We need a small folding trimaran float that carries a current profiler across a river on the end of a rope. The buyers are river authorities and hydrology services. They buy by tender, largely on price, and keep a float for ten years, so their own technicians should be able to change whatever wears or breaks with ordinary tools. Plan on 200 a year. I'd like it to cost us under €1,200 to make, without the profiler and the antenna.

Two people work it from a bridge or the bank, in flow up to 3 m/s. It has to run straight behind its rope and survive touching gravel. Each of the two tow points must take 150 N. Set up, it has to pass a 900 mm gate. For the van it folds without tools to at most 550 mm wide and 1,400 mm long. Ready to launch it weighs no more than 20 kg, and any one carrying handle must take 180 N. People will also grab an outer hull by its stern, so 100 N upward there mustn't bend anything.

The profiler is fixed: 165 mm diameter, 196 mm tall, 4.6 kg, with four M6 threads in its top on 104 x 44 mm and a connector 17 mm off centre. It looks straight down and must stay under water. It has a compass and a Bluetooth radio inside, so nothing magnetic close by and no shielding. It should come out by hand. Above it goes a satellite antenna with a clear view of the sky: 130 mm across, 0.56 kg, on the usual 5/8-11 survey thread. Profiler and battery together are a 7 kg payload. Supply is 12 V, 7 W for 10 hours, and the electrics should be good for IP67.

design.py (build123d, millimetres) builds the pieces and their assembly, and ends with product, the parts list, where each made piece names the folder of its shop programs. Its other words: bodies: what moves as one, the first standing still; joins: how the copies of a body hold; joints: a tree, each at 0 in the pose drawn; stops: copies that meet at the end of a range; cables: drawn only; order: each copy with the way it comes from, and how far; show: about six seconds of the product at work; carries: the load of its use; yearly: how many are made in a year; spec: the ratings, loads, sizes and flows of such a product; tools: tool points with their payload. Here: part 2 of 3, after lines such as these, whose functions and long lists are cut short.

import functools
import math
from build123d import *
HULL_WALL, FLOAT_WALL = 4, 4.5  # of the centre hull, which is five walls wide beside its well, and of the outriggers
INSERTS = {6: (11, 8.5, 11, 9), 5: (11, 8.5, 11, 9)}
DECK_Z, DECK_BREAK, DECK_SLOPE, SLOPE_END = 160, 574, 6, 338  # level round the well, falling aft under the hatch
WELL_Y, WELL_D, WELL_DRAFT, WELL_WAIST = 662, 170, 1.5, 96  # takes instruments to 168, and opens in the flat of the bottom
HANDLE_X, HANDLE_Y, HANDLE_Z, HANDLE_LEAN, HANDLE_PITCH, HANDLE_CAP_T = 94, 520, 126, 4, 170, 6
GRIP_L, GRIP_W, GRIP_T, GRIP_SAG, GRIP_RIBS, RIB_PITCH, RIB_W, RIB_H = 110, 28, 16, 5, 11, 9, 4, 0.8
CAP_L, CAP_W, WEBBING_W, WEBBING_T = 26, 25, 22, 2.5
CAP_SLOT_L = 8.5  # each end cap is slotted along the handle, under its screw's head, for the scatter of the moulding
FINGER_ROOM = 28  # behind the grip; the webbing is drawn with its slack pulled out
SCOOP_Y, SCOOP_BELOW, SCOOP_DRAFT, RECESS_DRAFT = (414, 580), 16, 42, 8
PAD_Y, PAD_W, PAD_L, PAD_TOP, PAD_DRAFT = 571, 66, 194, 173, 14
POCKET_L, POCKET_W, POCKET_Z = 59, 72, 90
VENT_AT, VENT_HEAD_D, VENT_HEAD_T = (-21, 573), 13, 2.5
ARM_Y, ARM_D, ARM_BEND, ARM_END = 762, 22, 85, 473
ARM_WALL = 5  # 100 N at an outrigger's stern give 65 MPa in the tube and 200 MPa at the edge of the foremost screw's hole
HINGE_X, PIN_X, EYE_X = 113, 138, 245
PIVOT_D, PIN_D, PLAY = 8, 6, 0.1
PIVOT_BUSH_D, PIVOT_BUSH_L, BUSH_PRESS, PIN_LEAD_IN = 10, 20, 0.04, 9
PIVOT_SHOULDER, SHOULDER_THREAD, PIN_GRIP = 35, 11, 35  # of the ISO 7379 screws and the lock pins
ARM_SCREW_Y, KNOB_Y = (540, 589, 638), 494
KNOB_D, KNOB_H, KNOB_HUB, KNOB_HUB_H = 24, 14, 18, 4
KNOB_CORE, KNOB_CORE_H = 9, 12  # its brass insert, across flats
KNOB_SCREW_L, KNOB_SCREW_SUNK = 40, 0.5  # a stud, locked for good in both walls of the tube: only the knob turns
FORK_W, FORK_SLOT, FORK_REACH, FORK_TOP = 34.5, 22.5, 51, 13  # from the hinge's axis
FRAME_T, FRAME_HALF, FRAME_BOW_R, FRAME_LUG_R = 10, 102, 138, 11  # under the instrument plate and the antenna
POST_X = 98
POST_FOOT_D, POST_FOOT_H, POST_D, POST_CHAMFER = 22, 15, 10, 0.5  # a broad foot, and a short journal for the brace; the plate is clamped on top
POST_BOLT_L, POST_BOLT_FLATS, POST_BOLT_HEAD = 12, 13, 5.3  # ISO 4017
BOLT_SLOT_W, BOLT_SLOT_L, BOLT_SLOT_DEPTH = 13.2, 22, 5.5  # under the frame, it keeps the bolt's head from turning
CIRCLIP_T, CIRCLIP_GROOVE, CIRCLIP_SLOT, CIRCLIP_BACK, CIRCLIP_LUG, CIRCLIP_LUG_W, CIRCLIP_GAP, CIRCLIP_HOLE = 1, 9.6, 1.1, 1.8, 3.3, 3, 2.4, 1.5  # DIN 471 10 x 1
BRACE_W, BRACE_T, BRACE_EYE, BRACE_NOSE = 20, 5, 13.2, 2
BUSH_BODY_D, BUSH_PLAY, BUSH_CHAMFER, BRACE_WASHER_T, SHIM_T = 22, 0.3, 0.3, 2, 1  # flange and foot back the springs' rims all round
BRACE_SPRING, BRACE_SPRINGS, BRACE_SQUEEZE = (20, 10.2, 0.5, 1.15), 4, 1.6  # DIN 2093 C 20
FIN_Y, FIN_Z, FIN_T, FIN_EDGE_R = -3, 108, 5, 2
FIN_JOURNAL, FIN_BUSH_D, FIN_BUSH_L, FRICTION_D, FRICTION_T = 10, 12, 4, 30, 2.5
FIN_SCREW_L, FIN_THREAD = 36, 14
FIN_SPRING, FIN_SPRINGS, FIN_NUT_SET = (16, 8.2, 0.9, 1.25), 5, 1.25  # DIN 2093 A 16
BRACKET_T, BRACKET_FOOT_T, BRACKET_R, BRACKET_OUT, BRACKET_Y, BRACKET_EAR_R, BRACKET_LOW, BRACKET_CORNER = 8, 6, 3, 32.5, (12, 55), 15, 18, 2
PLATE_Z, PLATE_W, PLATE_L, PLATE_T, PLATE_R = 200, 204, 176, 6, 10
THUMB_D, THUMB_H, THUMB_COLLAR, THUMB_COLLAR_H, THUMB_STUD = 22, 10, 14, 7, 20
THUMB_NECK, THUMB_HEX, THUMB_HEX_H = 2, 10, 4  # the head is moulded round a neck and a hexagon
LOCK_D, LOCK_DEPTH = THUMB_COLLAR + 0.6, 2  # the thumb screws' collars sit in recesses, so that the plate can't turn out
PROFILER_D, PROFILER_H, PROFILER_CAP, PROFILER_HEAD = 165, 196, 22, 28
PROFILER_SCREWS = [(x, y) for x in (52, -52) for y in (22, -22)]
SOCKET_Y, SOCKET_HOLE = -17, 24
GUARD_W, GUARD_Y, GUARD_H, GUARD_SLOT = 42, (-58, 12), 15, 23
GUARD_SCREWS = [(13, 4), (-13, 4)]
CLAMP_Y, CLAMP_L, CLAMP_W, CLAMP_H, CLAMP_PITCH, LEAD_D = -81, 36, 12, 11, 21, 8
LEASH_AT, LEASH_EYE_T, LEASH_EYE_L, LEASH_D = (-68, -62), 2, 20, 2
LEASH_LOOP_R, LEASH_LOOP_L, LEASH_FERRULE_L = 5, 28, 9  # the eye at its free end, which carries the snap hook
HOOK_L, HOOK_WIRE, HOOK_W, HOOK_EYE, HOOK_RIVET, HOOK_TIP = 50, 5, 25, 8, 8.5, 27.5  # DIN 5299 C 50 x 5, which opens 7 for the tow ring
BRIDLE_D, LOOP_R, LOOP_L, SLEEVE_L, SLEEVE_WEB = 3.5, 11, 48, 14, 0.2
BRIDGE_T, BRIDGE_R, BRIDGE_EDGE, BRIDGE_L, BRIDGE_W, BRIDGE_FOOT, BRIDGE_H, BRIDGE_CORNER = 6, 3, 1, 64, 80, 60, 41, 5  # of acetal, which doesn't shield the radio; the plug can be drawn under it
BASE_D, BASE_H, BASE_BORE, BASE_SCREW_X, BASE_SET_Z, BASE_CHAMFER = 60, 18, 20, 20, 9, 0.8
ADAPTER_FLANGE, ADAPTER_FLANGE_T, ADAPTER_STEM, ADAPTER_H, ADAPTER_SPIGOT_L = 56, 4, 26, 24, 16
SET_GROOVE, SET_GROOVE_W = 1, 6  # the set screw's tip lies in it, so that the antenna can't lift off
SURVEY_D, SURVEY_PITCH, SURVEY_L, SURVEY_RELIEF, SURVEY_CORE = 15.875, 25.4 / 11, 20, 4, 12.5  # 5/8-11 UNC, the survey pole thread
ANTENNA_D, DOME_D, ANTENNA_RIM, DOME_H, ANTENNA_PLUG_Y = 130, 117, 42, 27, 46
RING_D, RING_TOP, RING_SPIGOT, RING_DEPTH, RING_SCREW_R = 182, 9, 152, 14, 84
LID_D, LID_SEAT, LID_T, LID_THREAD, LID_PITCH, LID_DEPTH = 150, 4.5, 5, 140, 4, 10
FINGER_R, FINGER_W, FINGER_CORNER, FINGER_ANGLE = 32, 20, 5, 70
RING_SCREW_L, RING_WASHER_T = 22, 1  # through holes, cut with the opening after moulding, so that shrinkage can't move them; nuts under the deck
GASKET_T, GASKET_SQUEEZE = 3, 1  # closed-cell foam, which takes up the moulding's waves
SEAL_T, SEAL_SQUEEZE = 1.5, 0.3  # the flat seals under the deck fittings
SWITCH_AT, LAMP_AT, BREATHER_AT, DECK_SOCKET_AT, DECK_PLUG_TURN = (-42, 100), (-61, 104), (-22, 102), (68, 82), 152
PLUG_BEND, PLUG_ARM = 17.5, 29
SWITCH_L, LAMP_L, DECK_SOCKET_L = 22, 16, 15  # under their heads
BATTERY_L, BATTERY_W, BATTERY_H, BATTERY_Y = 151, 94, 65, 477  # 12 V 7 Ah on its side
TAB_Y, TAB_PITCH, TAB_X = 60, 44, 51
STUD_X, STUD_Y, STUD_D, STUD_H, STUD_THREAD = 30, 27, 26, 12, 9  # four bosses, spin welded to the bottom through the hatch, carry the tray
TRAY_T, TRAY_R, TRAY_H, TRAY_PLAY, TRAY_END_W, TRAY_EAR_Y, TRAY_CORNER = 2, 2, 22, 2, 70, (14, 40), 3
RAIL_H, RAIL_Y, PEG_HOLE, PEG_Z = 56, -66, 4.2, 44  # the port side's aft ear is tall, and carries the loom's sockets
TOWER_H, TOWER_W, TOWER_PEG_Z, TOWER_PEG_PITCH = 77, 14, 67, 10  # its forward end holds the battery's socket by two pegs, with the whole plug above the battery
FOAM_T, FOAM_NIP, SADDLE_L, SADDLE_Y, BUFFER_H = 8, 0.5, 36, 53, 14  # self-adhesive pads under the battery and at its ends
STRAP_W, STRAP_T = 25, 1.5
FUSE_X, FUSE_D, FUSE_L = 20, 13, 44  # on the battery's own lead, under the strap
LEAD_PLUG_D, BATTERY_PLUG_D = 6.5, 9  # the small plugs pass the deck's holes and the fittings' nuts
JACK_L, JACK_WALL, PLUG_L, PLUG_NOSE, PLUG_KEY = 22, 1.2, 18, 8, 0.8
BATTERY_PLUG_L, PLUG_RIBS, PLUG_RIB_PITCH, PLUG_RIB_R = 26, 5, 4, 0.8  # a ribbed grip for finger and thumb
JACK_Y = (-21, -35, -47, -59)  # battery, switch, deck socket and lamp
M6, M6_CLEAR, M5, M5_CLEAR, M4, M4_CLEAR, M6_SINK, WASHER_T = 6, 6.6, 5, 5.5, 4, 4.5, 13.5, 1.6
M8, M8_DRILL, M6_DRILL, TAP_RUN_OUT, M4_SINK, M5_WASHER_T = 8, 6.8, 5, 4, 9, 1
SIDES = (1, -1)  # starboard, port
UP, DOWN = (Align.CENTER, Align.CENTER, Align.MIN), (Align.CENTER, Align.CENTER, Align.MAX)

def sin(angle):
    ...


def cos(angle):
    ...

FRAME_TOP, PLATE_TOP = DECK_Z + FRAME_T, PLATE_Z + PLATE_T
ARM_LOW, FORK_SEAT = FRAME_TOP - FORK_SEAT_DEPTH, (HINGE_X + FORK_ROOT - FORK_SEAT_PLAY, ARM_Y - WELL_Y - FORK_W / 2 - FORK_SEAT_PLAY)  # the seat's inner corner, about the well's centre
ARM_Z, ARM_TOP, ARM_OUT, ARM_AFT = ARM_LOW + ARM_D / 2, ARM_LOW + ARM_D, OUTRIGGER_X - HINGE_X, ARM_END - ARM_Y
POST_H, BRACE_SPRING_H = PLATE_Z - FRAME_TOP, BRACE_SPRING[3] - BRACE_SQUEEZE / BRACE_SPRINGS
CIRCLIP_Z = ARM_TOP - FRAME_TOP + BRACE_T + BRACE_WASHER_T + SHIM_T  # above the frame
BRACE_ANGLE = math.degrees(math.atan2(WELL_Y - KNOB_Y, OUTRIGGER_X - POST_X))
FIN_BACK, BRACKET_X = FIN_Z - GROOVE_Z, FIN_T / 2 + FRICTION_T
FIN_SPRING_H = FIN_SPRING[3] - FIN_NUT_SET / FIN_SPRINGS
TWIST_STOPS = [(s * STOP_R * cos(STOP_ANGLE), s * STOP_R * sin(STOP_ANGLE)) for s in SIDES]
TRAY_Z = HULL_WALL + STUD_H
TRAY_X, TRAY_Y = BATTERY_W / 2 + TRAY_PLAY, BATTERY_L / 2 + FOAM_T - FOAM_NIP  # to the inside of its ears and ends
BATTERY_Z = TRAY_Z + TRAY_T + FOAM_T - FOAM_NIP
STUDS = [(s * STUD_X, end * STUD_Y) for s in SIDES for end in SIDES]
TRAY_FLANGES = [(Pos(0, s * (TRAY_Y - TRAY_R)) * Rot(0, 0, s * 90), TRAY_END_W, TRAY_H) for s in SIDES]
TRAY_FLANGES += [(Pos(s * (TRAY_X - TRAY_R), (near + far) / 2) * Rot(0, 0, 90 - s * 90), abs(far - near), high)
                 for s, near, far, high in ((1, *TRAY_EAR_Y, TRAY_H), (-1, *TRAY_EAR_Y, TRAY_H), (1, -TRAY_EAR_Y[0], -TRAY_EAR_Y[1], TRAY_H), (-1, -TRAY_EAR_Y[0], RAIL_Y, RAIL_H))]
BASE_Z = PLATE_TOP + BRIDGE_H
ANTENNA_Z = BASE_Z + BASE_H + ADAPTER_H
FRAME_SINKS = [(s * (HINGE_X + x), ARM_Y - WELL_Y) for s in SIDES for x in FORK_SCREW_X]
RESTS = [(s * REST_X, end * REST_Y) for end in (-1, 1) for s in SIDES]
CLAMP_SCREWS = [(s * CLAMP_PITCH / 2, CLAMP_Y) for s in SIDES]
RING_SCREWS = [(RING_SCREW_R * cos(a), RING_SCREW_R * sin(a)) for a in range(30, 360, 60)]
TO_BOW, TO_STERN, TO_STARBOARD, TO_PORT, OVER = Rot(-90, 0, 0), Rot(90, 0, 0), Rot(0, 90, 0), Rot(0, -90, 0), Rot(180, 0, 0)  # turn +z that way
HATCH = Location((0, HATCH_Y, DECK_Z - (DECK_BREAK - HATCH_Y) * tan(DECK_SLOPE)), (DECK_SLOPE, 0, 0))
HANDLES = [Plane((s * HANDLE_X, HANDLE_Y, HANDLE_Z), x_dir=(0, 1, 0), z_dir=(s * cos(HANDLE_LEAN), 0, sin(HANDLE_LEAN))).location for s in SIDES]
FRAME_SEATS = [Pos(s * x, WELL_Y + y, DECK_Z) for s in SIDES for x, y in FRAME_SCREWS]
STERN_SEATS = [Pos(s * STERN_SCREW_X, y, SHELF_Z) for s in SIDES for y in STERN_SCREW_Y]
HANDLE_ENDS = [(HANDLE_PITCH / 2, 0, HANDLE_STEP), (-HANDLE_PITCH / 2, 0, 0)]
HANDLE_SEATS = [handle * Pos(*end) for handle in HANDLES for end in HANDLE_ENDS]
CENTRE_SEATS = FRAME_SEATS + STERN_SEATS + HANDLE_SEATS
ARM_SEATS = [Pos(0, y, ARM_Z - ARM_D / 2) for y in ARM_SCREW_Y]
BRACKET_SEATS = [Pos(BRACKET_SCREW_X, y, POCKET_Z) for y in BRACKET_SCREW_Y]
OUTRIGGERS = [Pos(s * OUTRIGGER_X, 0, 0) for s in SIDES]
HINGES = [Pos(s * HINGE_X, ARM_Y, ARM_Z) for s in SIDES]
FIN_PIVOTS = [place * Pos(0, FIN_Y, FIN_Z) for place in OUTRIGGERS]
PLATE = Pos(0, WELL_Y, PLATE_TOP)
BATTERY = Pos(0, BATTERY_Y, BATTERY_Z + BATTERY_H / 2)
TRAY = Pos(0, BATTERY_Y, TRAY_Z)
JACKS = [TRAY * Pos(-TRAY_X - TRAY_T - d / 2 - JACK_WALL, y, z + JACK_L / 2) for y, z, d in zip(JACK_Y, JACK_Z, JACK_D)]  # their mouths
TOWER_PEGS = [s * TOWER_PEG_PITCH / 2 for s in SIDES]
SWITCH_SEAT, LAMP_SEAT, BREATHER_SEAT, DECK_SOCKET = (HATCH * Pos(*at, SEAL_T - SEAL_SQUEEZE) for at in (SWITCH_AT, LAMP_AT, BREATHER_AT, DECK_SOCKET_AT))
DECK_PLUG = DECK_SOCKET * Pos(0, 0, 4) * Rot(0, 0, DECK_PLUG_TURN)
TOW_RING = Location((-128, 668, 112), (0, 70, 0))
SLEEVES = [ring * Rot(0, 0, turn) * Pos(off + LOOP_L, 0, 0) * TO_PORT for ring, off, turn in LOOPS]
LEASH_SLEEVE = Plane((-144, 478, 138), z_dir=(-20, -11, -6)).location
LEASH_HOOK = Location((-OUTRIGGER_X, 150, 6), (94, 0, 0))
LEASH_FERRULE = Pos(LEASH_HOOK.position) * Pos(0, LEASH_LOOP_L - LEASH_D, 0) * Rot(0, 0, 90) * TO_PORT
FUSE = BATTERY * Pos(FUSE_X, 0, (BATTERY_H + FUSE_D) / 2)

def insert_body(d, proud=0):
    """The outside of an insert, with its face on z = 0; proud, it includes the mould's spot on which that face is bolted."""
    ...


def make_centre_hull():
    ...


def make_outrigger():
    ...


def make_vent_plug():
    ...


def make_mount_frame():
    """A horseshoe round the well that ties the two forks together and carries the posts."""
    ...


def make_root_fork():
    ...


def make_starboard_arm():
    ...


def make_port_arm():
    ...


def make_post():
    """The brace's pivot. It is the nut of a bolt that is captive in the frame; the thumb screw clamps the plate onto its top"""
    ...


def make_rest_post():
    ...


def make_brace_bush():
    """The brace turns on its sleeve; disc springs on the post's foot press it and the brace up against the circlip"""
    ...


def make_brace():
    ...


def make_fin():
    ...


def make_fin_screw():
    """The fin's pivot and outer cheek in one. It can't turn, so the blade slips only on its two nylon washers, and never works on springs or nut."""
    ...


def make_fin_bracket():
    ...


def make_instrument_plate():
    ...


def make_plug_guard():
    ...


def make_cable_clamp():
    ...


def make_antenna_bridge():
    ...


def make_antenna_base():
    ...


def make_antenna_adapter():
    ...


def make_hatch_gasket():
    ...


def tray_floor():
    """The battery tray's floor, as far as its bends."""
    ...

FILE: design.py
def tray_upright(width, high):
    """A flange above its bend: x along the bend, y up from the tray's underside."""
    with BuildSketch() as upright:
        with Locations((0, TRAY_T + TRAY_R)):
            Rectangle(width, high - TRAY_T - TRAY_R, align=(Align.CENTER, Align.MIN))
        if high == RAIL_H:
            middle = (RAIL_Y - TRAY_EAR_Y[0]) / 2
            with Locations((middle - JACK_Y[0], high)):
                Rectangle(TOWER_W, TOWER_H - high, align=(Align.CENTER, Align.MIN))
        fillet([v for v in upright.vertices() if v.Y > high - PLAY], TRAY_CORNER)
        if high == RAIL_H:
            with Locations(*[(middle - JACK_Y[0], TOWER_PEG_Z + z) for z in TOWER_PEGS], *[(middle - y, PEG_Z) for y in JACK_Y[1:]]):
                Circle(PEG_HOLE / 2, mode=Mode.SUBTRACT)
    return upright.sketch


def tray_flange(width, high):
    upright, outer = tray_upright(width, high), TRAY_T + TRAY_R
    with BuildPart() as flange:
        with BuildSketch(Plane.XZ), Locations((0, outer)):
            Circle(outer)
            Circle(TRAY_R, mode=Mode.SUBTRACT)
            Rectangle(outer, outer, align=(Align.MIN, Align.MAX), mode=Mode.INTERSECT)
        extrude(amount=width / 2, both=True)
        with BuildSketch(Plane.YZ.offset(TRAY_R)):
            add(upright)
        extrude(amount=TRAY_T)
    return flange.part


def make_battery_tray():
    """Its ends and ears stop the battery all round; the strap passes under it, between the ears"""
    floor, flanges = tray_floor(), [place * tray_flange(width, high) for place, width, high in TRAY_FLANGES]
    with BuildPart() as tray:
        extrude(floor, amount=TRAY_T)
        add(flanges)
    return tray.part


def foam_pad(width, length):
    with BuildPart() as pad:
        with BuildSketch():
            RectangleRounded(width, length, TRAY_CORNER)
        extrude(amount=FOAM_T)
    return pad.part


def make_battery_saddle():
    """Under the battery, where it keeps the case off the screw heads"""
    return foam_pad(BATTERY_W - 2 * TRAY_PLAY, SADDLE_L)


def make_battery_buffer():
    """On each end of the tray"""
    return foam_pad(TRAY_END_W - 2 * TRAY_CORNER, BUFFER_H)


# ================================================================ bought parts
def turned(*points):
    """A round part about z from its (radius, z) outline."""
    with BuildPart() as part:
        with BuildSketch(Plane.XZ):
            Polygon(*points, align=None)
        revolve(axis=Axis.Z)
    return part.part


def screw(head, d, length, key):
    """head: (radius, z) from the shank outward and up."""
    top, body = head[-1][1], turned((0, -length), (0.4 * d, -length), (d / 2, 0.1 * d - length), *head, (0, head[-1][1]))
    with BuildPart() as part:
        add(body)
        with BuildSketch(Plane.XY.offset(top)):
            RegularPolygon(key / 2, 6, major_radius=False)
        extrude(amount=-0.35 * d, mode=Mode.SUBTRACT)
    return part.part


def make_button_screw(d, length):
    """ISO 7380"""
    r, k = {4: 3.8, 5: 4.75, 6: 5.25}[d], 0.55 * d
    return screw([(d / 2, 0), (r, 0), (r, 0.15 * k), (0.9 * r, 0.4 * k), (0.72 * r, 0.72 * k), (0.47 * r, k)], d, length, {4: 2.5, 5: 3, 6: 4}[d])


def make_countersunk_screw(d, length):
    """ISO 10642"""
    return screw([(d / 2, -0.62 * d), (1.12 * d, 0)], d, length, {4: 2.5, 6: 4}[d])


def make_cap_screw(d, length):
    """ISO 4762"""
    r = 0.875 * d
    return screw([(d / 2, 0), (r, 0), (r, 0.9 * d), (0.9 * r, d)], d, length, d - 1)


def make_post_bolt():
    """ISO 4017, with its flats facing x"""
    shank = turned((0, -POST_BOLT_L), (M8 / 2 - 0.6, -POST_BOLT_L), (M8 / 2, 0.6 - POST_BOLT_L), (M8 / 2, 0), (0, 0))
    with BuildPart() as bolt:
        with BuildSketch():
            RegularPolygon(POST_BOLT_FLATS / 2, 6, major_radius=False, rotation=30)
        extrude(amount=POST_BOLT_HEAD)
        add(shank)
    return bolt.part


def make_shoulder_screw(shoulder):
    """ISO 7379: shoulder 8, thread M6"""
    return screw([(M6 / 2, -shoulder), (PIVOT_D / 2, -shoulder), (PIVOT_D / 2, 0), (6.5, 0), (6.5, 5), (6, 5.5)], M6, shoulder + SHOULDER_THREAD, 4)


def make_set_screw(d, length):
    """ISO 4026"""
    return screw([(d / 2, 0)], d, length, d / 2)


def make_nut(d, flats, high, collar=0):
    """A hexagon nut; with a collar, ISO 10511"""
    with BuildPart() as nut:
        with BuildSketch():
            RegularPolygon(flats / 2, 6, major_radius=False)
        extrude(amount=high)
        Cylinder(0.46 * flats, high + collar, align=UP)
        Hole(d / 2)
    return nut.part


def make_washer(bore, outside, thick):
    return turned((bore / 2, 0), (outside / 2, 0), (outside / 2, thick), (bore / 2, thick))


def make_disc_spring(size, fitted):
    """DIN 2093, about its middle; size ends in its free height. It is drawn a little into what it presses on"""
    (outside, bore, thick, _), high = size, fitted + 2 * PLAY
    return turned((bore / 2, high / 2 - thick), (outside / 2, -high / 2), (outside / 2, thick - high / 2), (bore / 2, high / 2))


def make_circlip():
    """DIN 471, sprung into its groove; its gap is at -y."""
    inner, across = CIRCLIP_GROOVE / 2, (CIRCLIP_GAP + CIRCLIP_LUG_W) / 2
    with BuildPart() as ring:
        with BuildSketch() as flat:
            with Locations((0, 0.2 * CIRCLIP_BACK)):
                Circle(inner + 0.8 * CIRCLIP_BACK)
            with Locations(*[(s * across, -0.6 * inner) for s in SIDES]):
                Rectangle(CIRCLIP_LUG_W, inner + CIRCLIP_LUG, align=(Align.CENTER, Align.MAX))
            Circle(inner + CIRCLIP_LUG, mode=Mode.INTERSECT)
            Circle(inner, mode=Mode.SUBTRACT)
            Rectangle(CIRCLIP_GAP, inner + 2 * CIRCLIP_LUG, align=(Align.CENTER, Align.MAX), mode=Mode.SUBTRACT)
            fillet(flat.vertices(), 0.15 * CIRCLIP_BACK)
            with Locations(*[(s * across, -math.sqrt((inner + CIRCLIP_LUG - CIRCLIP_HOLE) ** 2 - across ** 2)) for s in SIDES]):
                Circle(CIRCLIP_HOLE / 2, mode=Mode.SUBTRACT)
        extrude(amount=CIRCLIP_T)
    return ring.part


def make_insert(d):
    body = insert_body(d)
    with BuildPart() as insert:
        add(body)
        Hole(d / 2, INSERTS[d][3])
    return insert.part


def make_weld_boss():
    """Polyethylene round a blind M5 insert; its foot is spun into the hull."""
    r = STUD_D / 2
    return turned((0, 0), (r, 0), (r, 3), (r - 4, 4), (r - 5, STUD_H), (M5 / 2, STUD_H), (M5 / 2, STUD_H - STUD_THREAD), (0, STUD_H - STUD_THREAD))


def knurled(blank, d, high, count):
    with BuildPart() as part:
        add(blank)
        with Locations((0, 0, high)), PolarLocations(d / 2 + 0.3, count):
            Cylinder(0.9, 8, mode=Mode.SUBTRACT)
    return part.part


def make_knob_insert():
    return make_nut(M6, KNOB_CORE, KNOB_CORE_H)


def make_knob():
    """Moulded round its insert; z = 0 bears on the brace."""
    r, hub, bore = KNOB_D / 2, KNOB_HUB / 2, KNOB_CORE / 2 - 0.5
    blank = turned((bore, 0), (hub, 0), (hub, KNOB_HUB_H), (r, KNOB_HUB_H + 1), (r, KNOB_H - 1.5), (r - 1.5, KNOB_H), (bore, KNOB_H))
    return knurled(blank - make_knob_insert(), KNOB_D, KNOB_H - 4.5, 18)


def make_thumb_screw():
    """The stud, its collar and the core of its head, whose end shows on top; z = 0 bears on the plate."""
    r, neck, top = THUMB_COLLAR / 2, THUMB_COLLAR_H + THUMB_NECK, THUMB_COLLAR_H + THUMB_H
    stud = turned((0, -THUMB_STUD), (2.4, -THUMB_STUD), (M6 / 2, 0.6 - THUMB_STUD), (M6 / 2, 0), (r, 0), (r, THUMB_COLLAR_H), (M6 / 2, THUMB_COLLAR_H), (M6 / 2, top), (0, top))
    with BuildPart() as screw:
        add(stud)
        with BuildSketch(Plane.XY.offset(neck)):
            RegularPolygon(THUMB_HEX / 2, 6, major_radius=False)
        extrude(amount=THUMB_HEX_H)
    return screw.part


def make_thumb_head():
    """Moulded on the screw. Its domed top guides the profiler past it."""
    core, r, low, top = make_thumb_screw(), THUMB_D / 2, THUMB_COLLAR_H, THUMB_COLLAR_H + THUMB_H
    with BuildPart() as head:
        with Locations((0, 0, low)):
            Cylinder(r, THUMB_H, align=UP)
        fillet(head.edges().sort_by(Axis.Z)[-1], 4)
        add(core, mode=Mode.SUBTRACT)
    return knurled(head.part, THUMB_D, top - 7, 16)


def make_lock_pin():
    """Its balls stand out behind the fork until the button is pressed; they are drawn let in"""
    tip, balls = -PIN_GRIP - 7, -PIN_GRIP - 1.3
    shank = turned((0, tip), (2.1, tip), (PIN_D / 2, tip + 1), (PIN_D / 2, 0), (5, 0), (5, 10), (4, 12), (4, 22), (2.5, 22), (2.5, 29), (0, 29))
    with BuildPart() as pin:
        with Locations((0, 0, 21)):
            Cylinder(4.5, 36, rotation=(0, 90, 0))
        fillet(pin.edges().filter_by(GeomType.CIRCLE), 2)
        add(shank)
        with Locations((3, 0, balls), (-3, 0, balls)):
            Cylinder(1.2, 2, rotation=(0, 90, 0), mode=Mode.SUBTRACT)
        with Locations((1.9, 0, balls), (-1.9, 0, balls)):
            Sphere(1.1, rotation=(0, 90, 0))
    return pin.part


def make_eye_bolt():
    shank = turned((0, -35), (2.4, -35), (3, -34.4), (3, 0), (6, 0), (6, 2), (2, 4), (0, 4))
    with BuildPart() as bolt:
        add(shank)
        with Locations((0, 0, 12)):
            Torus(8, 2.5, rotation=(90, 0, 0))
    return bolt.part


def make_tube_cap():
    """A soft plug, a little over the tube's bore."""
    r, stem = ARM_D / 2, ARM_D / 2 - ARM_WALL + 0.3
    return turned((0, 4), (r - 1.5, 4), (r, 2.5), (r, 0), (stem, 0), (stem, -10), (stem - 1, -11), (stem - 2.5, -11), (stem - 2.5, 1), (0, 1))


def make_handle():
    """Webbing with a ribbed, moulded grip and end caps; x runs forward, z stands off the hull."""
    top = FINGER_ROOM + GRIP_T / 2
    with BuildPart() as handle:
        with BuildLine() as bow:
            ThreePointArc((-GRIP_L / 2, 0, top - GRIP_SAG), (0, 0, top), (GRIP_L / 2, 0, top - GRIP_SAG))
        along = [0.5 + (k - (GRIP_RIBS - 1) / 2) * RIB_PITCH / GRIP_L for k in range(GRIP_RIBS)]
        start, *ribs = (Plane(bow.line @ t, x_dir=(0, 1, 0), z_dir=bow.line % t) for t in (0, *along))
        with BuildSketch(start):
            Ellipse(GRIP_W / 2 - RIB_H, GRIP_T / 2 - RIB_H)
        sweep(path=bow.line)
        fillet([e for face in handle.faces().filter_by(GeomType.PLANE) for e in face.edges()], 2)
        with BuildSketch(*ribs):
            Ellipse(GRIP_W / 2, GRIP_T / 2)
        extrude(amount=RIB_W / 2, both=True)
        for s, (x, _, z) in zip(SIDES, HANDLE_ENDS):
            foot, end, high = abs(x) - CAP_L / 2, GRIP_L / 2 - 3, top - GRIP_SAG
            with BuildSketch(Plane.XZ):
                Polygon(*[(s * u, v) for u, v in ((foot + 5, z), (foot + 5, z + WEBBING_T), (foot + 1, z + WEBBING_T), (end + WEBBING_T, high + 1), (end, high), (foot - 1, z + 1))][::s], align=None)
            extrude(amount=WEBBING_W / 2, both=True)
            with BuildSketch(Plane.XY.offset(z)), Locations((x, 0)):
                RectangleRounded(CAP_L, CAP_W, 8)
                SlotOverall(CAP_SLOT_L, M6_CLEAR, mode=Mode.SUBTRACT)
            extrude(amount=HANDLE_CAP_T)
    return handle.part


def make_hatch_ring():
    r, seat, bore = RING_D / 2, GASKET_T - GASKET_SQUEEZE, LID_THREAD / 2
    blank = turned((bore, -RING_DEPTH), (RING_SPIGOT / 2 - 1, -RING_DEPTH), (RING_SPIGOT / 2, 1 - RING_DEPTH), (RING_SPIGOT / 2, seat), (r, seat), (r, RING_TOP - 2), (r - 0.6, RING_TOP - 0.6),
                   (r - 2, RING_TOP), (LID_D / 2 + 0.5, RING_TOP), (LID_D / 2 + 0.5, LID_SEAT), (bore, LID_SEAT))
    with BuildPart() as ring:
        add(blank)
        with Locations(*[(x, y, RING_TOP) for x, y in RING_SCREWS]):
            CounterSinkHole(M4_CLEAR / 2, M4_SINK / 2, RING_TOP, 90)
    return ring.part


def make_hatch_lid():
    r, top, skirt = LID_D / 2, LID_SEAT + LID_T, LID_THREAD / 2
    blank = turned((0, top), (r - 1, top), (r, top - 1), (r, LID_SEAT), (skirt + 4, LID_SEAT), (skirt + 4, LID_SEAT + 2), (skirt + 0.6, LID_SEAT + 2), (skirt + 0.6, LID_SEAT), (skirt, LID_SEAT),
                   (skirt, 1 - LID_DEPTH), (skirt - 1, -LID_DEPTH), (skirt - 6, -LID_DEPTH), (skirt - 6, top - 3.5), (0, top - 3.5))
    with BuildPart() as lid:
        add(blank)
        for grow, depth, mode in ((2.5, 14, Mode.ADD), (0, 11, Mode.SUBTRACT)):  # the finger recesses and their walls
            with BuildSketch(Plane.XY.offset(top)), PolarLocations(FINGER_R, 2, FINGER_ANGLE):
                RectangleRounded(FINGER_W + 2 * grow, FINGER_W + 2 * grow, FINGER_CORNER + grow)
            extrude(amount=-depth, taper=RECESS_DRAFT, mode=mode)
    return lid.part


def make_o_ring(bore, cord):
    with BuildPart() as ring:
        Torus((bore + cord) / 2, cord / 2)
    return ring.part


def make_profiler_cap():
    with BuildPart() as cap:
        Cylinder(PROFILER_D / 2, PROFILER_CAP, align=DOWN)
        chamfer(cap.edges().filter_by(GeomType.CIRCLE), 1.5)
        with Locations((0, SOCKET_Y, 0)):  # the bulkhead socket
            Cylinder(10, PLATE_T + 0.5, align=UP)
            Cylinder(6, PLATE_T + 9, align=UP)
        with Locations(*PROFILER_SCREWS):
            Hole(M6 / 2, 15)
    return cap.part


def make_profiler_housing():
    r, low = PROFILER_D / 2, PROFILER_HEAD - PROFILER_H
    return turned((0, -PROFILER_CAP), (r - 1.5, -PROFILER_CAP), (r - 1.5, -PROFILER_CAP - 12), (r - 5, -PROFILER_CAP - 18), (r - 5, low + 18), (r - 1.5, low + 12), (r - 1.5, low), (0, low))


def make_profiler_transducer():
    """A flat phased array behind a urethane face."""
    r, top = PROFILER_D / 2, PROFILER_HEAD - PROFILER_H
    return turned((0, top), (r - 1.5, top), (r, top - 1.5), (r, 4 - PROFILER_H), (r - 4, -PROFILER_H), (56, -PROFILER_H), (55, 1 - PROFILER_H), (0, 1 - PROFILER_H))


def make_profiler_plug():
    """Moulded onto the lead, with a branch to the antenna; z = 0 is the plate's top."""
    with BuildPart() as plug:
        with BuildSketch(Plane.XZ.offset(25)), Locations((0, 9)):
            Circle(8)
        with BuildSketch(Plane.XZ.offset(46)), Locations((0, 4.8)):
            Circle(4.6)
        loft()
        with Locations((0, -12.5, 9)):
            Box(19, 25, 17)
        with Locations((0, 0, 0.5)):
            Cylinder(10.5, 23, align=UP)
            Cylinder(6, 8.5, align=UP, mode=Mode.SUBTRACT)
    return plug.part


def make_antenna_body():
    r = ANTENNA_D / 2
    blank = turned((0, SURVEY_L + 3), (SURVEY_D / 2, SURVEY_L + 3), (SURVEY_D / 2, 0), (20, 0), (24, 12), (54, 12), (r - 3, ANTENNA_RIM - 15), (r, ANTENNA_RIM - 12),
                   (r, ANTENNA_RIM - 5), (r - 2, ANTENNA_RIM - 1), (r - 4, ANTENNA_RIM), (0, ANTENNA_RIM))
    with BuildPart() as body:
        add(blank)
        with Locations((0, ANTENNA_PLUG_Y, 12)):
            Cylinder(6, 8, align=DOWN)
    return body.part


def make_antenna_dome():
    r = DOME_D / 2
    with BuildPart() as dome:
        with BuildSketch(Plane.XZ):
            with BuildLine():
                Polyline((0, ANTENNA_RIM + DOME_H), (0, ANTENNA_RIM), (r, ANTENNA_RIM))
                Bezier((r, ANTENNA_RIM), (r - 1, ANTENNA_RIM + 0.85 * DOME_H), (0.75 * r, ANTENNA_RIM + DOME_H), (0, ANTENNA_RIM + DOME_H))
            make_face()
        revolve(axis=Axis.Z)
    return dome.part


def make_antenna_plug():
    return turned((6, 0), (7.5, 0), (7.5, -13), (6.5, -14), (6.5, -32), (3.5, -42), (0, -42), (0, -8), (6, -8))


def deck_fitting(head, d, length):
    """A one-hole fitting: its head as (radius, z) and its threaded barrel, in which the leads are potted."""
    return turned((0, -length), (d / 2, -length), (d / 2, 0), *head)


def make_switch():
    return deck_fitting([(8.5, 0), (8.5, 2), (7.5, 3), (0, 3)], 12, SWITCH_L)


def make_switch_boot():
    return turned((0, 3), (7.5, 3), (7.5, 9), (6.5, 11.5), (4, 13), (0, 13))


def make_lamp():
    return deck_fitting([(5.5, 0), (5.5, 2), (4.5, 4.5), (2.5, 6), (0, 6)], 8, LAMP_L)


def make_breather():
    return deck_fitting([(8, 0), (8, 2.5), (6, 2.5), (6, 5), (5, 6), (0, 6)], 12, 11)


def make_deck_socket():
    """M12 A"""
    return deck_fitting([(10, 0), (10, 4), (6, 4), (6, -5), (4.2, -5), (4.2, 3.5), (0, 3.5)], 16, DECK_SOCKET_L)


def make_deck_plug():
    """M12 A; z = 0 is the socket's face, and the lead leaves along x."""
    blank = turned((4.35, -8.5), (6, -8.5), (6, 0), (10, 0), (10, 5.5), (9, 5.5), (9, PLUG_BEND), (0, PLUG_BEND), (0, 0.5), (4.35, 0.5))
    with BuildPart() as plug:
        with Locations((5, 0, PLUG_BEND)):
            Box(29, 19, 19)
        fillet(plug.edges(), 4)
        with Locations(Pos(0, 0, PLUG_BEND) * TO_STARBOARD):
            Cylinder(8, PLUG_ARM, align=UP)
        add(blank)
    return plug.part


def make_battery():
    with BuildPart() as battery:
        Box(BATTERY_W, BATTERY_L, BATTERY_H)
        fillet(battery.edges().filter_by(Axis.X), 3)
        for s in SIDES:  # 4.8 mm tabs, plus uppermost
            with Locations((BATTERY_W / 2, TAB_Y, s * TAB_PITCH / 2)):
                Box(TAB_X + 0.4 - BATTERY_W / 2, 2, 4.8, align=(Align.MIN, Align.MAX, Align.CENTER))
            with Locations((TAB_X, TAB_Y, s * TAB_PITCH / 2)):
                Box(0.8, 8, 4.8, align=(Align.CENTER, Align.MIN, Align.CENTER))
    return battery.part


def make_receptacle():
    with BuildPart() as receptacle:
        Box(4, 19, 7.5, align=(Align.CENTER, Align.MIN, Align.CENTER))
        Box(0.76, 7, 4.8, align=(Align.CENTER, Align.MIN, Align.CENTER), mode=Mode.SUBTRACT)  # sprung a little under the tab
    return receptacle.part


def make_fuse_holder():
    r, end = FUSE_D / 2, FUSE_L / 2
    return turned((0, -end), (3, -end), (r, 5 - end), (r, end - 5), (3, end), (0, end))


def plug_nose(d):
    """The section of a plug's nose: round, with a flat that lets it in one way only."""
    with BuildSketch() as nose:
        Circle(d / 2 - 0.5)
        with Locations((0, d / 2 - 0.5 - PLUG_KEY)):
            Rectangle(d, d, align=(Align.CENTER, Align.MIN), mode=Mode.SUBTRACT)
    return nose.sketch


def make_lead_plug(d, length, ribs=0):
    """z = 0 lies on its socket's mouth; the contacts are left out"""
    nose = plug_nose(d)
    with BuildPart() as plug:
        Cylinder(d / 2, length, align=UP)
        chamfer(plug.edges().sort_by(Axis.Z)[-1], 0.5)
        for k in range(ribs):
            with Locations((0, 0, length - (k + 0.5) * PLUG_RIB_PITCH)):
                Torus(d / 2, PLUG_RIB_R)
        extrude(nose, amount=-PLUG_NOSE)
    return plug.part


def make_loom_socket(d, pegs=(0,)):
    """z = 0 is its mouth. Split, barbed pegs on its side snap into the tray."""
    nose, r, peg = plug_nose(d), d / 2 + JACK_WALL, PEG_HOLE / 2 - PLAY
    barb = turned((0, 0), (peg, 0), (peg, TRAY_T), (peg + 0.5, TRAY_T), (peg - 0.5, TRAY_T + 1.5), (0, TRAY_T + 1.5))
    with BuildPart() as socket:
        Cylinder(r, JACK_L, align=DOWN)
        Box(r, d, JACK_L, align=(Align.MIN, Align.CENTER, Align.MAX))
        with Locations(*[Pos(r, 0, z - JACK_L / 2) * TO_STARBOARD for z in pegs]):
            add(barb)
            Box(2 * PEG_HOLE, 1.4, 2 * TRAY_T, align=UP, mode=Mode.SUBTRACT)
        extrude(nose, amount=-PLUG_NOSE - 0.5, mode=Mode.SUBTRACT)
    return socket.part


def make_battery_strap():
    """Across the battery and its fuse holder, and under the tray; about the battery's middle."""
    side, high, low, r = BATTERY_W / 2, BATTERY_H / 2, TRAY_Z - BATTERY_Z - BATTERY_H / 2, FUSE_D / 2
    slopes = [2 * math.degrees(math.atan2(r, side - s * FUSE_X)) for s in SIDES]
    over = [(FUSE_X + s * r * sin(slope), high + r + r * cos(slope)) for s, slope in zip(SIDES, slopes)]
    with BuildPart() as strap:
        with BuildSketch(Plane.XZ):
            with BuildLine():
                Polyline(over[1], (-side, high), (-side, low), (side, low), (side, high), over[0])
                ThreePointArc(over[0], (FUSE_X, high + FUSE_D), over[1])
            inside = make_face()
            offset(amount=STRAP_T)
            add(inside, mode=Mode.SUBTRACT)
        extrude(amount=STRAP_W / 2, both=True)
    return strap.part


def make_sleeve(rope, length, bores):
    """Swaged onto a wire rope, or onto both parts of its eye."""
    with BuildPart() as sleeve:
        with BuildSketch(), GridLocations(rope + SLEEVE_WEB, 1, bores, 1):
            Circle(rope / 2 + 1.5)
            Circle(rope / 2, mode=Mode.SUBTRACT)
        extrude(amount=length / 2, both=True)
    return sleeve.part


def make_leash_eye():
    """Swaged onto the leash, which leaves toward -y."""
    with BuildPart() as eye:
        Cylinder(4.5, LEASH_EYE_T, align=UP)
        Box(4, 8, LEASH_EYE_T, align=(Align.CENTER, Align.MAX, Align.MIN))
        with Locations(Pos(0, -LEASH_EYE_L, 2.5) * TO_BOW):
            Cylinder(2.4, 13, align=UP)
        Hole(M4_CLEAR / 2)
    return eye.part

def make_leash_hook():
    """In the plane y = 0; the leash's eye bears in its narrow end at the origin."""
    small, big = (HOOK_EYE + HOOK_WIRE) / 2, (HOOK_W - HOOK_WIRE) / 2
    high = HOOK_L - 1.5 * HOOK_WIRE - big
    turn = 180 + 2 * math.degrees(math.atan2(big - small, high - HOOK_EYE / 2))
    with BuildPart() as hook:
        with BuildLine(Plane.XZ):
            Line((small, HOOK_TIP), (small, high))
            top = CenterArc((small - big, high), big, 0, turn)
            end = CenterArc((0, HOOK_EYE / 2), small, turn, 360 - turn)
            Line(top @ 1, end @ 0)
            Line(end @ 1, (small, HOOK_RIVET + HOOK_WIRE / 2))
        with BuildSketch(Plane((small, 0, HOOK_RIVET + HOOK_WIRE / 2))):
            Circle(HOOK_WIRE / 2)
        sweep()
        with Locations(*[(small, s * 0.68 * HOOK_WIRE, z) for s in SIDES for z in (HOOK_RIVET + 0.25 * HOOK_WIRE, HOOK_TIP - 0.1 * HOOK_WIRE)]):  # both ends are flattened, to go into the gate's forks
            Box(2 * HOOK_WIRE, HOOK_WIRE, 2 * HOOK_WIRE, mode=Mode.SUBTRACT)
        with Locations((small - 0.83 * HOOK_WIRE, 0, HOOK_TIP + 0.45 * HOOK_WIRE)):  # the notch that holds the gate's pin under load
            Box(2 * HOOK_WIRE, HOOK_WIRE, 0.44 * HOOK_WIRE, mode=Mode.SUBTRACT)
        with Locations(Pos(small, 0, HOOK_RIVET) * TO_STERN):
            Cylinder(0.175 * HOOK_WIRE + PLAY / 2, HOOK_WIRE, mode=Mode.SUBTRACT)
    return hook.part


def make_leash_hook_gate():
    """Sprung shut; a fork at each end, with the rivet in one and the catch pin in the other."""
    span = HOOK_TIP - HOOK_RIVET
    with BuildPart() as gate:
        with Locations(((HOOK_EYE + HOOK_WIRE) / 2, 0, HOOK_RIVET)):
            with Locations((0, 0, -HOOK_WIRE / 2)):
                Cylinder(HOOK_WIRE / 2, span + 1.34 * HOOK_WIRE, align=UP)
            Box(2 * HOOK_WIRE, 0.4 * HOOK_WIRE, 1.56 * HOOK_WIRE, mode=Mode.SUBTRACT)
            with Locations((0, 0, span - 0.15 * HOOK_WIRE)):
                Box(2 * HOOK_WIRE, 0.4 * HOOK_WIRE, 2 * HOOK_WIRE, align=UP, mode=Mode.SUBTRACT)
            with Locations(TO_STERN):
                Cylinder(0.175 * HOOK_WIRE, HOOK_WIRE)
            with Locations(Pos(0, 0, span + 0.45 * HOOK_WIRE) * TO_STERN):
                Cylinder(0.15 * HOOK_WIRE, 0.95 * HOOK_WIRE)
    return gate.part


def make_tow_ring():
    with BuildPart() as ring:
        Torus(13, 2.5)
    return ring.part


# ================================================================ assembly
if __name__ == "__main__":
    outrigger, fork, post, rest_post, bush, brace = make_outrigger(), make_root_fork(), make_post(), make_rest_post(), make_brace_bush(), make_brace()
    fin, bracket, vent_plug, saddle, buffer, handle = make_fin(), make_fin_bracket(), make_vent_plug(), make_battery_saddle(), make_battery_buffer(), make_handle()
    insert, arm_insert, weld_boss = make_insert(M6), make_insert(M5), make_weld_boss()
    button_10, button_14, button_20, button_25 = (make_button_screw(M6, length) for length in (10, 14, 20, 25))
    arm_screw, base_screw, tray_screw, guard_screw, clamp_screw = (make_button_screw(*size) for size in ((M5, 30), (M5, 16), (M5, 10), (M4, 20), (M4, 16)))
    frame_screw, rest_screw = (make_countersunk_screw(M6, length) for length in (20, 25))
    ring_screw, knob_screw, stop_screw = make_countersunk_screw(M4, RING_SCREW_L), make_set_screw(M6, KNOB_SCREW_L), make_cap_screw(M4, 6)
    fin_screw, pivot_screw, post_bolt, circlip = make_fin_screw(), make_shoulder_screw(PIVOT_SHOULDER), make_post_bolt(), make_circlip()
    pivot_bush, fin_bush = make_washer(PIVOT_D + PLAY / 2, PIVOT_BUSH_D + BUSH_PRESS, PIVOT_BUSH_L), make_washer(FIN_JOURNAL + PLAY / 2, FIN_BUSH_D + BUSH_PRESS, FIN_BUSH_L)
    fin_nut, locknut, ring_nut, panel_nut = make_nut(M8, 13, 6.8, 2.4), make_nut(M6, 10, 5.2, 1.8), make_nut(M4, 7, 3.2, 1.8), make_nut(12, 14, 2)
    washer, arm_washer, ring_washer, deck_washer = make_washer(6.4, 12, WASHER_T), make_washer(5.3, 10, M5_WASHER_T), make_washer(4.3, 12, RING_WASHER_T), make_washer(6.4, 18, WASHER_T)
    fin_washer, friction_washer, deck_seal = make_washer(8.4, 16, WASHER_T), make_washer(10.5, FRICTION_D, FRICTION_T), make_washer(12, 16, SEAL_T)
    brace_washer, shim, knob_insert = make_washer(10.5, BRACE_W, BRACE_WASHER_T), make_washer(POST_D + PLAY, 16, SHIM_T), make_knob_insert()
    fin_spring, brace_spring = make_disc_spring(FIN_SPRING, FIN_SPRING_H), make_disc_spring(BRACE_SPRING, BRACE_SPRING_H)
    knob, thumb_screw, thumb_head, lock_pin, eye_bolt, tube_cap = make_knob(), make_thumb_screw(), make_thumb_head(), make_lock_pin(), make_eye_bolt(), make_tube_cap()
    receptacle, lead_plug, loom_socket, sleeve = make_receptacle(), make_lead_plug(LEAD_PLUG_D, PLUG_L), make_loom_socket(LEAD_PLUG_D), make_sleeve(BRIDLE_D, SLEEVE_L, 2)
    posts, thumbs = [Pos(s * POST_X, WELL_Y, 0) for s in SIDES], [PLATE * Pos(s * POST_X, 0, -LOCK_DEPTH) for s in SIDES]
    knobs = [place * Pos(0, KNOB_Y, ARM_TOP + BRACE_T) for place in OUTRIGGERS]
    eyes = [Pos(s * EYE_X, ARM_Y, ARM_Z) * TO_BOW for s in SIDES]
    across = [pivot * TO_STARBOARD for pivot in FIN_PIVOTS]
    fin_stacks = [axis * Pos(0, 0, BRACKET_X + BRACKET_T) for axis in across]
    under_ring = [HATCH * Pos(*at, -HULL_WALL) * OVER for at in RING_SCREWS]
    pads = [TRAY * Pos(0, s * SADDLE_Y, TRAY_T) for s in SIDES]
    ends = [TRAY * Pos(0, s * TRAY_Y, TRAY_H - BUFFER_H / 2) * Rot(s * 90, 0, 0) for s in SIDES]

    assembly = Compound(children=[
        Location((0, 0, 0)) * make_centre_hull(),  # Centre hull-1
        *[place * outrigger for place in OUTRIGGERS],  # Outrigger
        *[seat * insert for seat in CENTRE_SEATS + [place * seat for place in OUTRIGGERS for seat in BRACKET_SEATS]],  # Insert
        *[place * seat * arm_insert for place in OUTRIGGERS for seat in ARM_SEATS],  # Arm insert
        *[place * Pos(*VENT_AT, PAD_TOP) * vent_plug for place in OUTRIGGERS],  # Vent plug
        *[seat * washer for seat in STERN_SEATS],  # Stern washer
        *[seat * Pos(0, 0, WASHER_T) * button_10 for seat in STERN_SEATS],  # Stern screw
        *[place * handle for place in HANDLES],  # Handle
        *[seat * Pos(0, 0, HANDLE_CAP_T) * button_14 for seat in HANDLE_SEATS],  # Handle screw

        Location((0, WELL_Y, DECK_Z)) * make_mount_frame(),  # Mount frame-1
        *[seat * Pos(0, 0, FRAME_T) * deck_washer for seat in FRAME_SEATS],  # Deck washer
        *[seat * Pos(0, 0, FRAME_T + WASHER_T) * button_20 for seat in FRAME_SEATS],  # Deck screw
        *[Pos(x, WELL_Y + y, DECK_Z) * OVER * frame_screw for x, y in FRAME_SINKS],  # Frame screw
        *[place * Pos(0, 0, DECK_Z + BOLT_SLOT_DEPTH) * OVER * post_bolt for place in posts],  # Post bolt
        *[place * Pos(0, 0, FRAME_TOP) * post for place in posts],  # Post
        *[Pos(x, WELL_Y + y, FRAME_TOP) * rest_post for x, y in RESTS],  # Rest post
        *[Pos(x, WELL_Y + y, DECK_Z) * OVER * rest_screw for x, y in RESTS],  # Rest screw
        *[hinge * Rot(0, 0, turn) * fork for hinge, turn in zip(HINGES, (0, 180))],  # Root fork
        *[hinge * Pos(0, -FORK_W / 2 - 0.3, 0) * TO_STERN * pivot_screw for hinge in HINGES],  # Pivot screw
        *[hinge * Pos(0, FORK_W / 2 + 0.2, 0) * TO_BOW * washer for hinge in HINGES],  # Pivot washer
        *[hinge * Pos(0, FORK_W / 2 + 0.2 + WASHER_T, 0) * TO_BOW * locknut for hinge in HINGES],  # Pivot nut
        *[Pos(s * PIN_X, ARM_Y - FORK_W / 2, ARM_Z) * TO_STERN * Rot(0, 0, 35) * lock_pin for s in SIDES],  # Lock pin

        HINGES[0] * make_starboard_arm(),  # Starboard arm-1
        HINGES[1] * make_port_arm(),  # Port arm-1
        *[hinge * Pos(0, -PIVOT_BUSH_L / 2, 0) * TO_BOW * pivot_bush for hinge in HINGES],  # Pivot bush
        *[place * Pos(0, ARM_END, ARM_Z) * TO_STERN * tube_cap for place in OUTRIGGERS],  # Tube cap
        *[place * seat * Pos(0, 0, ARM_D) * arm_washer for place in OUTRIGGERS for seat in ARM_SEATS],  # Arm washer
        *[place * seat * Pos(0, 0, ARM_D + M5_WASHER_T) * arm_screw for place in OUTRIGGERS for seat in ARM_SEATS],  # Arm screw
        *[eye * Pos(0, 0, ARM_D / 2) * eye_bolt for eye in eyes],  # Eye bolt
        *[eye * OVER * Pos(0, 0, ARM_D / 2) * washer for eye in eyes],  # Eye washer
        *[eye * OVER * Pos(0, 0, ARM_D / 2 + WASHER_T) * locknut for eye in eyes],  # Eye nut
        Location((POST_X, WELL_Y, ARM_TOP + BRACE_T / 2)) * Rot(0, 0, -BRACE_ANGLE) * brace,  # Brace-1
        Location((-POST_X, WELL_Y, ARM_TOP + BRACE_T / 2)) * Rot(0, 0, 180 + BRACE_ANGLE) * OVER * brace,  # Brace-2
        *[place * Pos(0, 0, ARM_TOP) * bush for place in posts],  # Brace bush
        *[place * Pos(0, 0, ARM_TOP + BRACE_T) * brace_washer for place in posts],  # Brace washer
        *[place * Pos(0, 0, FRAME_TOP + CIRCLIP_Z - SHIM_T) * shim for place in posts],  # Brace shim
        *[place * Pos(0, 0, FRAME_TOP + CIRCLIP_Z) * Rot(0, 0, s * 90) * circlip for place, s in zip(posts, SIDES)],  # Brace circlip
        *[place * Pos(0, 0, FRAME_TOP + POST_FOOT_H + (k + 0.5) * BRACE_SPRING_H) * Rot(180 * k, 0, 0) * brace_spring for place in posts for k in range(BRACE_SPRINGS)],  # Brace spring
        *[place * Pos(0, KNOB_Y, ARM_LOW + KNOB_SCREW_SUNK + KNOB_SCREW_L) * knob_screw for place in OUTRIGGERS],  # Knob screw
        *[place * knob_insert for place in knobs],  # Knob insert
        *[place * knob for place in knobs],  # Knob

        *[place * Pos(0, 0, POCKET_Z) * bracket for place in OUTRIGGERS],  # Fin bracket
        *[place * seat * Pos(0, 0, BRACKET_FOOT_T) * button_14 for place in OUTRIGGERS for seat in BRACKET_SEATS],  # Bracket screw
        *[pivot * Rot(0, 0, -90) * TO_STERN * fin for pivot in FIN_PIVOTS],  # Fin
        *[axis * Pos(0, 0, -FIN_BUSH_L / 2) * fin_bush for axis in across],  # Fin bush
        *[axis * Pos(0, 0, z) * friction_washer for axis in across for z in (FIN_T / 2, -BRACKET_X)],  # Friction washer
        *[stack * fin_washer for stack in fin_stacks],  # Fin washer
        *[stack * Pos(0, 0, WASHER_T + (k + 0.5) * FIN_SPRING_H) * Rot(180 * k, 0, 0) * fin_spring for stack in fin_stacks for k in range(FIN_SPRINGS)],  # Fin spring
        *[axis * OVER * Pos(0, 0, BRACKET_X) * fin_screw for axis in across],  # Fin screw
        *[stack * Pos(0, 0, WASHER_T + FIN_SPRINGS * FIN_SPRING_H) * fin_nut for stack in fin_stacks],  # Fin nut

        PLATE * make_instrument_plate(),  # Instrument plate-1
        *[PLATE * Pos(x, y, -PLATE_T) * OVER * stop_screw for x, y in TWIST_STOPS],  # Twist stop
        *[place * thumb_screw for place in thumbs],  # Thumb screw
        *[place * thumb_head for place in thumbs],  # Thumb screw head
        Location((0, WELL_Y, PLATE_Z)) * make_profiler_cap(),  # Profiler cap-1
        Location((0, WELL_Y, PLATE_Z)) * make_profiler_housing(),  # Profiler housing-1
        Location((0, WELL_Y, PLATE_Z)) * make_profiler_transducer(),  # Profiler transducer-1
        PLATE * Pos(0, SOCKET_Y, 0) * make_profiler_plug(),  # Profiler plug-1
        PLATE * make_plug_guard(),  # Plug guard-1
        *[PLATE * Pos(x, y, GUARD_H) * guard_screw for x, y in GUARD_SCREWS],  # Guard screw
        PLATE * Pos(0, CLAMP_Y, 0) * make_cable_clamp(),  # Cable clamp-1
        *[PLATE * Pos(x, y, CLAMP_H) * clamp_screw for x, y in CLAMP_SCREWS],  # Clamp screw
        PLATE * Pos(*LEASH_AT) * make_leash_eye(),  # Leash eye-1
        PLATE * Pos(*LEASH_AT, LEASH_EYE_T) * make_button_screw(M4, 8),  # Leash screw-1
        PLATE * make_antenna_bridge(),  # Antenna bridge-1
        *[PLATE * Pos(x, y, BRIDGE_T) * button_25 for x, y in PROFILER_SCREWS],  # Profiler screw
        Location((0, WELL_Y, BASE_Z)) * make_antenna_base(),  # Antenna base-1
        *[Pos(s * BASE_SCREW_X, WELL_Y, BASE_Z - BRIDGE_T) * OVER * base_screw for s in SIDES],  # Base screw
        Location((0, WELL_Y, BASE_Z + BASE_H)) * make_antenna_adapter(),  # Antenna adapter-1
        Location((0, WELL_Y - (BASE_BORE - PLAY) / 2 + SET_GROOVE - 20, BASE_Z + BASE_SET_Z)) * TO_STERN * make_set_screw(M5, 20),  # Set screw-1
        Location((0, WELL_Y, ANTENNA_Z)) * make_antenna_body(),  # Antenna body-1
        Location((0, WELL_Y, ANTENNA_Z)) * make_antenna_dome(),  # Antenna dome-1
        Location((0, WELL_Y + ANTENNA_PLUG_Y, ANTENNA_Z + 12)) * make_antenna_plug(),  # Antenna plug-1

        HATCH * make_hatch_gasket(),  # Hatch gasket-1
        HATCH * make_hatch_ring(),  # Hatch ring-1
        *[HATCH * Pos(x, y, RING_TOP) * ring_screw for x, y in RING_SCREWS],  # Ring screw
        *[place * ring_washer for place in under_ring],  # Ring washer
        *[place * Pos(0, 0, RING_WASHER_T) * ring_nut for place in under_ring],  # Ring nut
        HATCH * make_hatch_lid(),  # Hatch lid-1
        HATCH * Pos(0, 0, LID_SEAT + 1) * make_o_ring(142, 2.5),  # Lid seal-1
        *[HATCH * Pos(*at) * deck_seal for at in (SWITCH_AT, BREATHER_AT)],  # Deck seal
        HATCH * Pos(*LAMP_AT) * make_washer(8, 11, SEAL_T),  # Lamp seal-1
        SWITCH_SEAT * make_switch(),  # Switch-1
        SWITCH_SEAT * make_switch_boot(),  # Switch boot-1
        LAMP_SEAT * make_lamp(),  # Lamp-1
        BREATHER_SEAT * make_breather(),  # Breather-1
        DECK_SOCKET * make_deck_socket(),  # Deck socket-1
        HATCH * Pos(*DECK_SOCKET_AT) * make_washer(16, 20, SEAL_T),  # Socket seal-1
        *[HATCH * Pos(*at, -HULL_WALL) * OVER * panel_nut for at in (SWITCH_AT, BREATHER_AT)],  # Panel nut
        HATCH * Pos(*LAMP_AT, -HULL_WALL) * OVER * make_nut(8, 10, 2),  # Lamp nut-1
        HATCH * Pos(*DECK_SOCKET_AT, -HULL_WALL) * OVER * make_nut(16, 19, 2.8),  # Socket nut-1
        DECK_PLUG * make_deck_plug(),  # Deck plug-1

        *[TRAY * Pos(x, y, -STUD_H) * weld_boss for x, y in STUDS],  # Weld boss
        TRAY * make_battery_tray(),  # Battery tray-1
        *[TRAY * Pos(x, y, TRAY_T) * tray_screw for x, y in STUDS],  # Tray screw
        *[place * saddle for place in pads],  # Battery saddle
        *[place * buffer for place in ends],  # Battery buffer
        BATTERY * make_battery(),  # Battery-1
        BATTERY * make_battery_strap(),  # Battery strap-1
        BATTERY * Pos(TAB_X, TAB_Y + 1, TAB_PITCH / 2) * receptacle,  # Plus receptacle-1
        BATTERY * Pos(TAB_X, TAB_Y + 1, -TAB_PITCH / 2) * receptacle,  # Minus receptacle-1
        FUSE * TO_BOW * make_fuse_holder(),  # Fuse holder-1
        JACKS[0] * make_loom_socket(BATTERY_PLUG_D, TOWER_PEGS),  # Battery socket-1
        JACKS[0] * make_lead_plug(BATTERY_PLUG_D, BATTERY_PLUG_L, PLUG_RIBS),  # Battery plug-1
        *[jack * loom_socket for jack in JACKS[1:]],  # Loom socket
        *[jack * lead_plug for jack in JACKS[1:]],  # Lead plug

        *[place * sleeve for place in SLEEVES],  # Bridle sleeve
        TOW_RING * make_tow_ring(),  # Tow ring-1
        LEASH_SLEEVE * make_sleeve(LEASH_D, 24, 1),  # Leash sleeve-1
        LEASH_FERRULE * make_sleeve(LEASH_D, LEASH_FERRULE_L, 2),  # Leash ferrule-1
        LEASH_HOOK * make_leash_hook(),  # Leash hook-1
        LEASH_HOOK * make_leash_hook_gate(),  # Leash hook gate-1
    ])


# ================================================================ product
def copies(name, first, last):
    return [f"{name}-{k}" for k in range(first, last + 1)]


def thread(male, d, pitch, start, end, x=0, y=0):
    return {"male": male, "d": d, "pitch": pitch, "from": [x, y, start], "to": [x, y, end]}


def made(folder, material, finish, **more):
    return {"folder": folder, "material": material, "finish": finish, **more}


def bought(name, material, finish, grams, *threads):
    return {"bought": name, "material": material, "finish": finish, "grams": grams, **({"threads": list(threads)} if threads else {})}


def stainless(name):
    return {"bought": name, "material": "stainless steel 316", "finish": "stainless steel"}


def point(place, x=0, y=0, z=0):
    return list((place * Pos(x, y, z)).position)


def way(place, x=0, y=0, z=1):
    return list((place * Pos(x, y, z)).position - place.position)


def put(names, direction, travel):
    return {"put": [names] if isinstance(names, str) else names, "from": list(direction), "travel": travel}


def from_inside(name, at, drop=36):
    """A nut or washer under the deck comes in through the hatch."""
    return {"put": [name], "path": [way(HATCH, 0, 0, -drop), way(HATCH, -at[0], -at[1], 0), way(HATCH, 0, 0, 120)]}


ORANGE, ALLOY, A4, GREY, BLACK_ANODISED = "#ee6410 plastic", "aluminium 6061-T6", "stainless steel 316", "aluminium", "black anodised aluminium"
PROFILER = "acoustic Doppler current profiler, 600 kHz, 12 V 2 W, with compass, tilt sensor and Bluetooth radio"
ANTENNA = "GNSS smart antenna 12 V 5 W, 5/8-11 mount"
DECK_PLATE = "screw-in deck plate, 140 clear, 182 outside"
SWITCH = "sealed latching push switch 12 mm with boot, 24 V 2 A, IP67, with two potted leads"
THUMB_SCREW = "thumb screw M6 x 20, stainless A4, with collar 14 and moulded head 22"
KNOB = "knurled knob 24 with a through brass insert M6"
SNAP_HOOK = "snap hook DIN 5299 C 50 x 5, stainless A4, 100 kg"
X, Y, Z, HATCH_UP = (1, 0, 0), (0, 1, 0), (0, 0, 1), way(HATCH)
AFT, BELOW, PORT = (0, -1, 0), (0, 0, -1), (-1, 0, 0)
NAMES = ("starboard", "port")
HULL_INSERTS = copies("Insert", 1, len(CENTRE_SEATS))
FLOAT_INSERTS = [[*copies("Insert", len(CENTRE_SEATS) + 2 * k + 1, len(CENTRE_SEATS) + 2 * k + 2), *copies("Arm insert", 3 * k + 1, 3 * k + 3)] for k in (0, 1)]
LEASH_END = ["Leash hook-1", "Leash hook gate-1", "Leash ferrule-1"]
PADS, RECEPTACLES = [*copies("Battery saddle", 1, 2), *copies("Battery buffer", 1, 2)], ["Plus receptacle-1", "Minus receptacle-1"]
SOCKETS, PLUGS = ["Battery socket-1", *copies("Loom socket", 1, 3)], ["Battery plug-1", *copies("Lead plug", 1, 3)]

pieces = {
    "Centre hull": made("centre_hull", "HDPE", ORANGE),
    "Outrigger": made("outrigger", "HDPE", ORANGE),
    "Vent plug": made("vent_plug", "HDPE", "black plastic"),
    "Mount frame": made("mount_frame", ALLOY, BLACK_ANODISED),
    "Root fork": made("root_fork", ALLOY, GREY),
    "Post": made("post", A4, "stainless steel"),
    "Rest post": made("rest_post", "acetal (POM)", "black plastic"),
    "Starboard arm": made("starboard_arm", ALLOY, GREY),
    "Port arm": made("port_arm", ALLOY, GREY),
    "Brace": made("brace", ALLOY, GREY),
    "Brace bush": made("brace_bush", "acetal (POM)", "white plastic"),
    "Fin": made("fin", ALLOY, BLACK_ANODISED),
    "Fin bracket": made("fin_bracket", ALLOY, GREY),
    "Fin screw": made("fin_screw", A4, "stainless steel", threads=[thread(True, M8, 1.25, FIN_THREAD - FIN_SCREW_L, -FIN_SCREW_L)]),
    "Instrument plate": made("instrument_plate", "phenolic laminate", "#b4c8ac plastic"),
    "Plug guard": made("plug_guard", "acetal (POM)", "white plastic"),
    "Cable clamp": made("cable_clamp", "acetal (POM)", "white plastic"),
    "Antenna bridge": made("antenna_bridge", "acetal (POM)", "black plastic"),
    "Antenna base": made("antenna_base", "acetal (POM)", "black plastic"),
    "Antenna adapter": made("antenna_adapter", "brass C360", "brass", threads=[thread(True, SURVEY_D, SURVEY_PITCH, ADAPTER_H + SURVEY_RELIEF, ADAPTER_H + SURVEY_L)]),
    "Hatch gasket": made("hatch_gasket", "foam", "black foam"),
    "Battery tray": made("battery_tray", "aluminium 5052-H32", GREY),
    "Battery saddle": made("battery_saddle", "foam", "dark grey foam"),
    "Battery buffer": made("battery_buffer", "foam", "dark grey foam"),

    "Insert": bought("blind hexagon insert M6 for rotational moulding, 11 across, 11 long, brass", "brass", "brass", 6.4, thread(False, M6, 1, 0, -INSERTS[M6][3])),
    "Arm insert": bought("blind hexagon insert M5 for rotational moulding, 11 across, 11 long, brass", "brass", "brass", 7.1, thread(False, M5, 0.8, 0, -INSERTS[M5][3])),
    "Weld boss": bought("spin-weld boss 26 x 12, polyethylene, with a blind M5 brass insert", "HDPE", "white plastic", 6, thread(False, M5, 0.8, STUD_H, STUD_H - STUD_THREAD)),
    **{f"{name} washer": stainless("ISO7089 M6") for name in ("Stern", "Pivot", "Eye")},
    "Arm washer": stainless("ISO7089 M5"), "Fin washer": stainless("ISO7089 M8"),
    "Deck washer": bought("large washer ISO7093 M6, 18 x 1.6, stainless A4", A4, "stainless steel", 2.8),
    "Ring washer": bought("large washer ISO7093 M4, 12 x 1, stainless A4", A4, "stainless steel", 0.8),
    "Friction washer": bought("plastic washer M10, 10.5 x 30 x 2.5, wide, nylon", "PA6", "black plastic", 1.8),
    "Brace washer": bought("plastic washer M10, 10.5 x 20 x 2, nylon", "PA6", "white plastic", 0.5),
    "Brace shim": bought("shim ring 10 x 16 x 1, stainless, DIN 988", A4, "stainless steel", 1),
    "Brace circlip": {**bought("shaft circlip DIN 471 10 x 1, groove 9.6 x 1.1, beryllium bronze", "bronze", "brass", 0.5), "flexible": True},
    "Fin spring": {**bought("disc spring DIN 2093 A, 16 x 8.2 x 0.9, 930 N, stainless", "stainless spring steel 301", "stainless steel", 1.1), "flexible": True},
    "Brace spring": {**bought("disc spring DIN 2093 C, 20 x 10.2 x 0.5, 166 N, beryllium bronze", "bronze", "brass", 1), "flexible": True},
    "Pivot bush": bought("wrapped composite bush 8 x 10 x 20, stainless backed", A4, "stainless steel", 4.3),
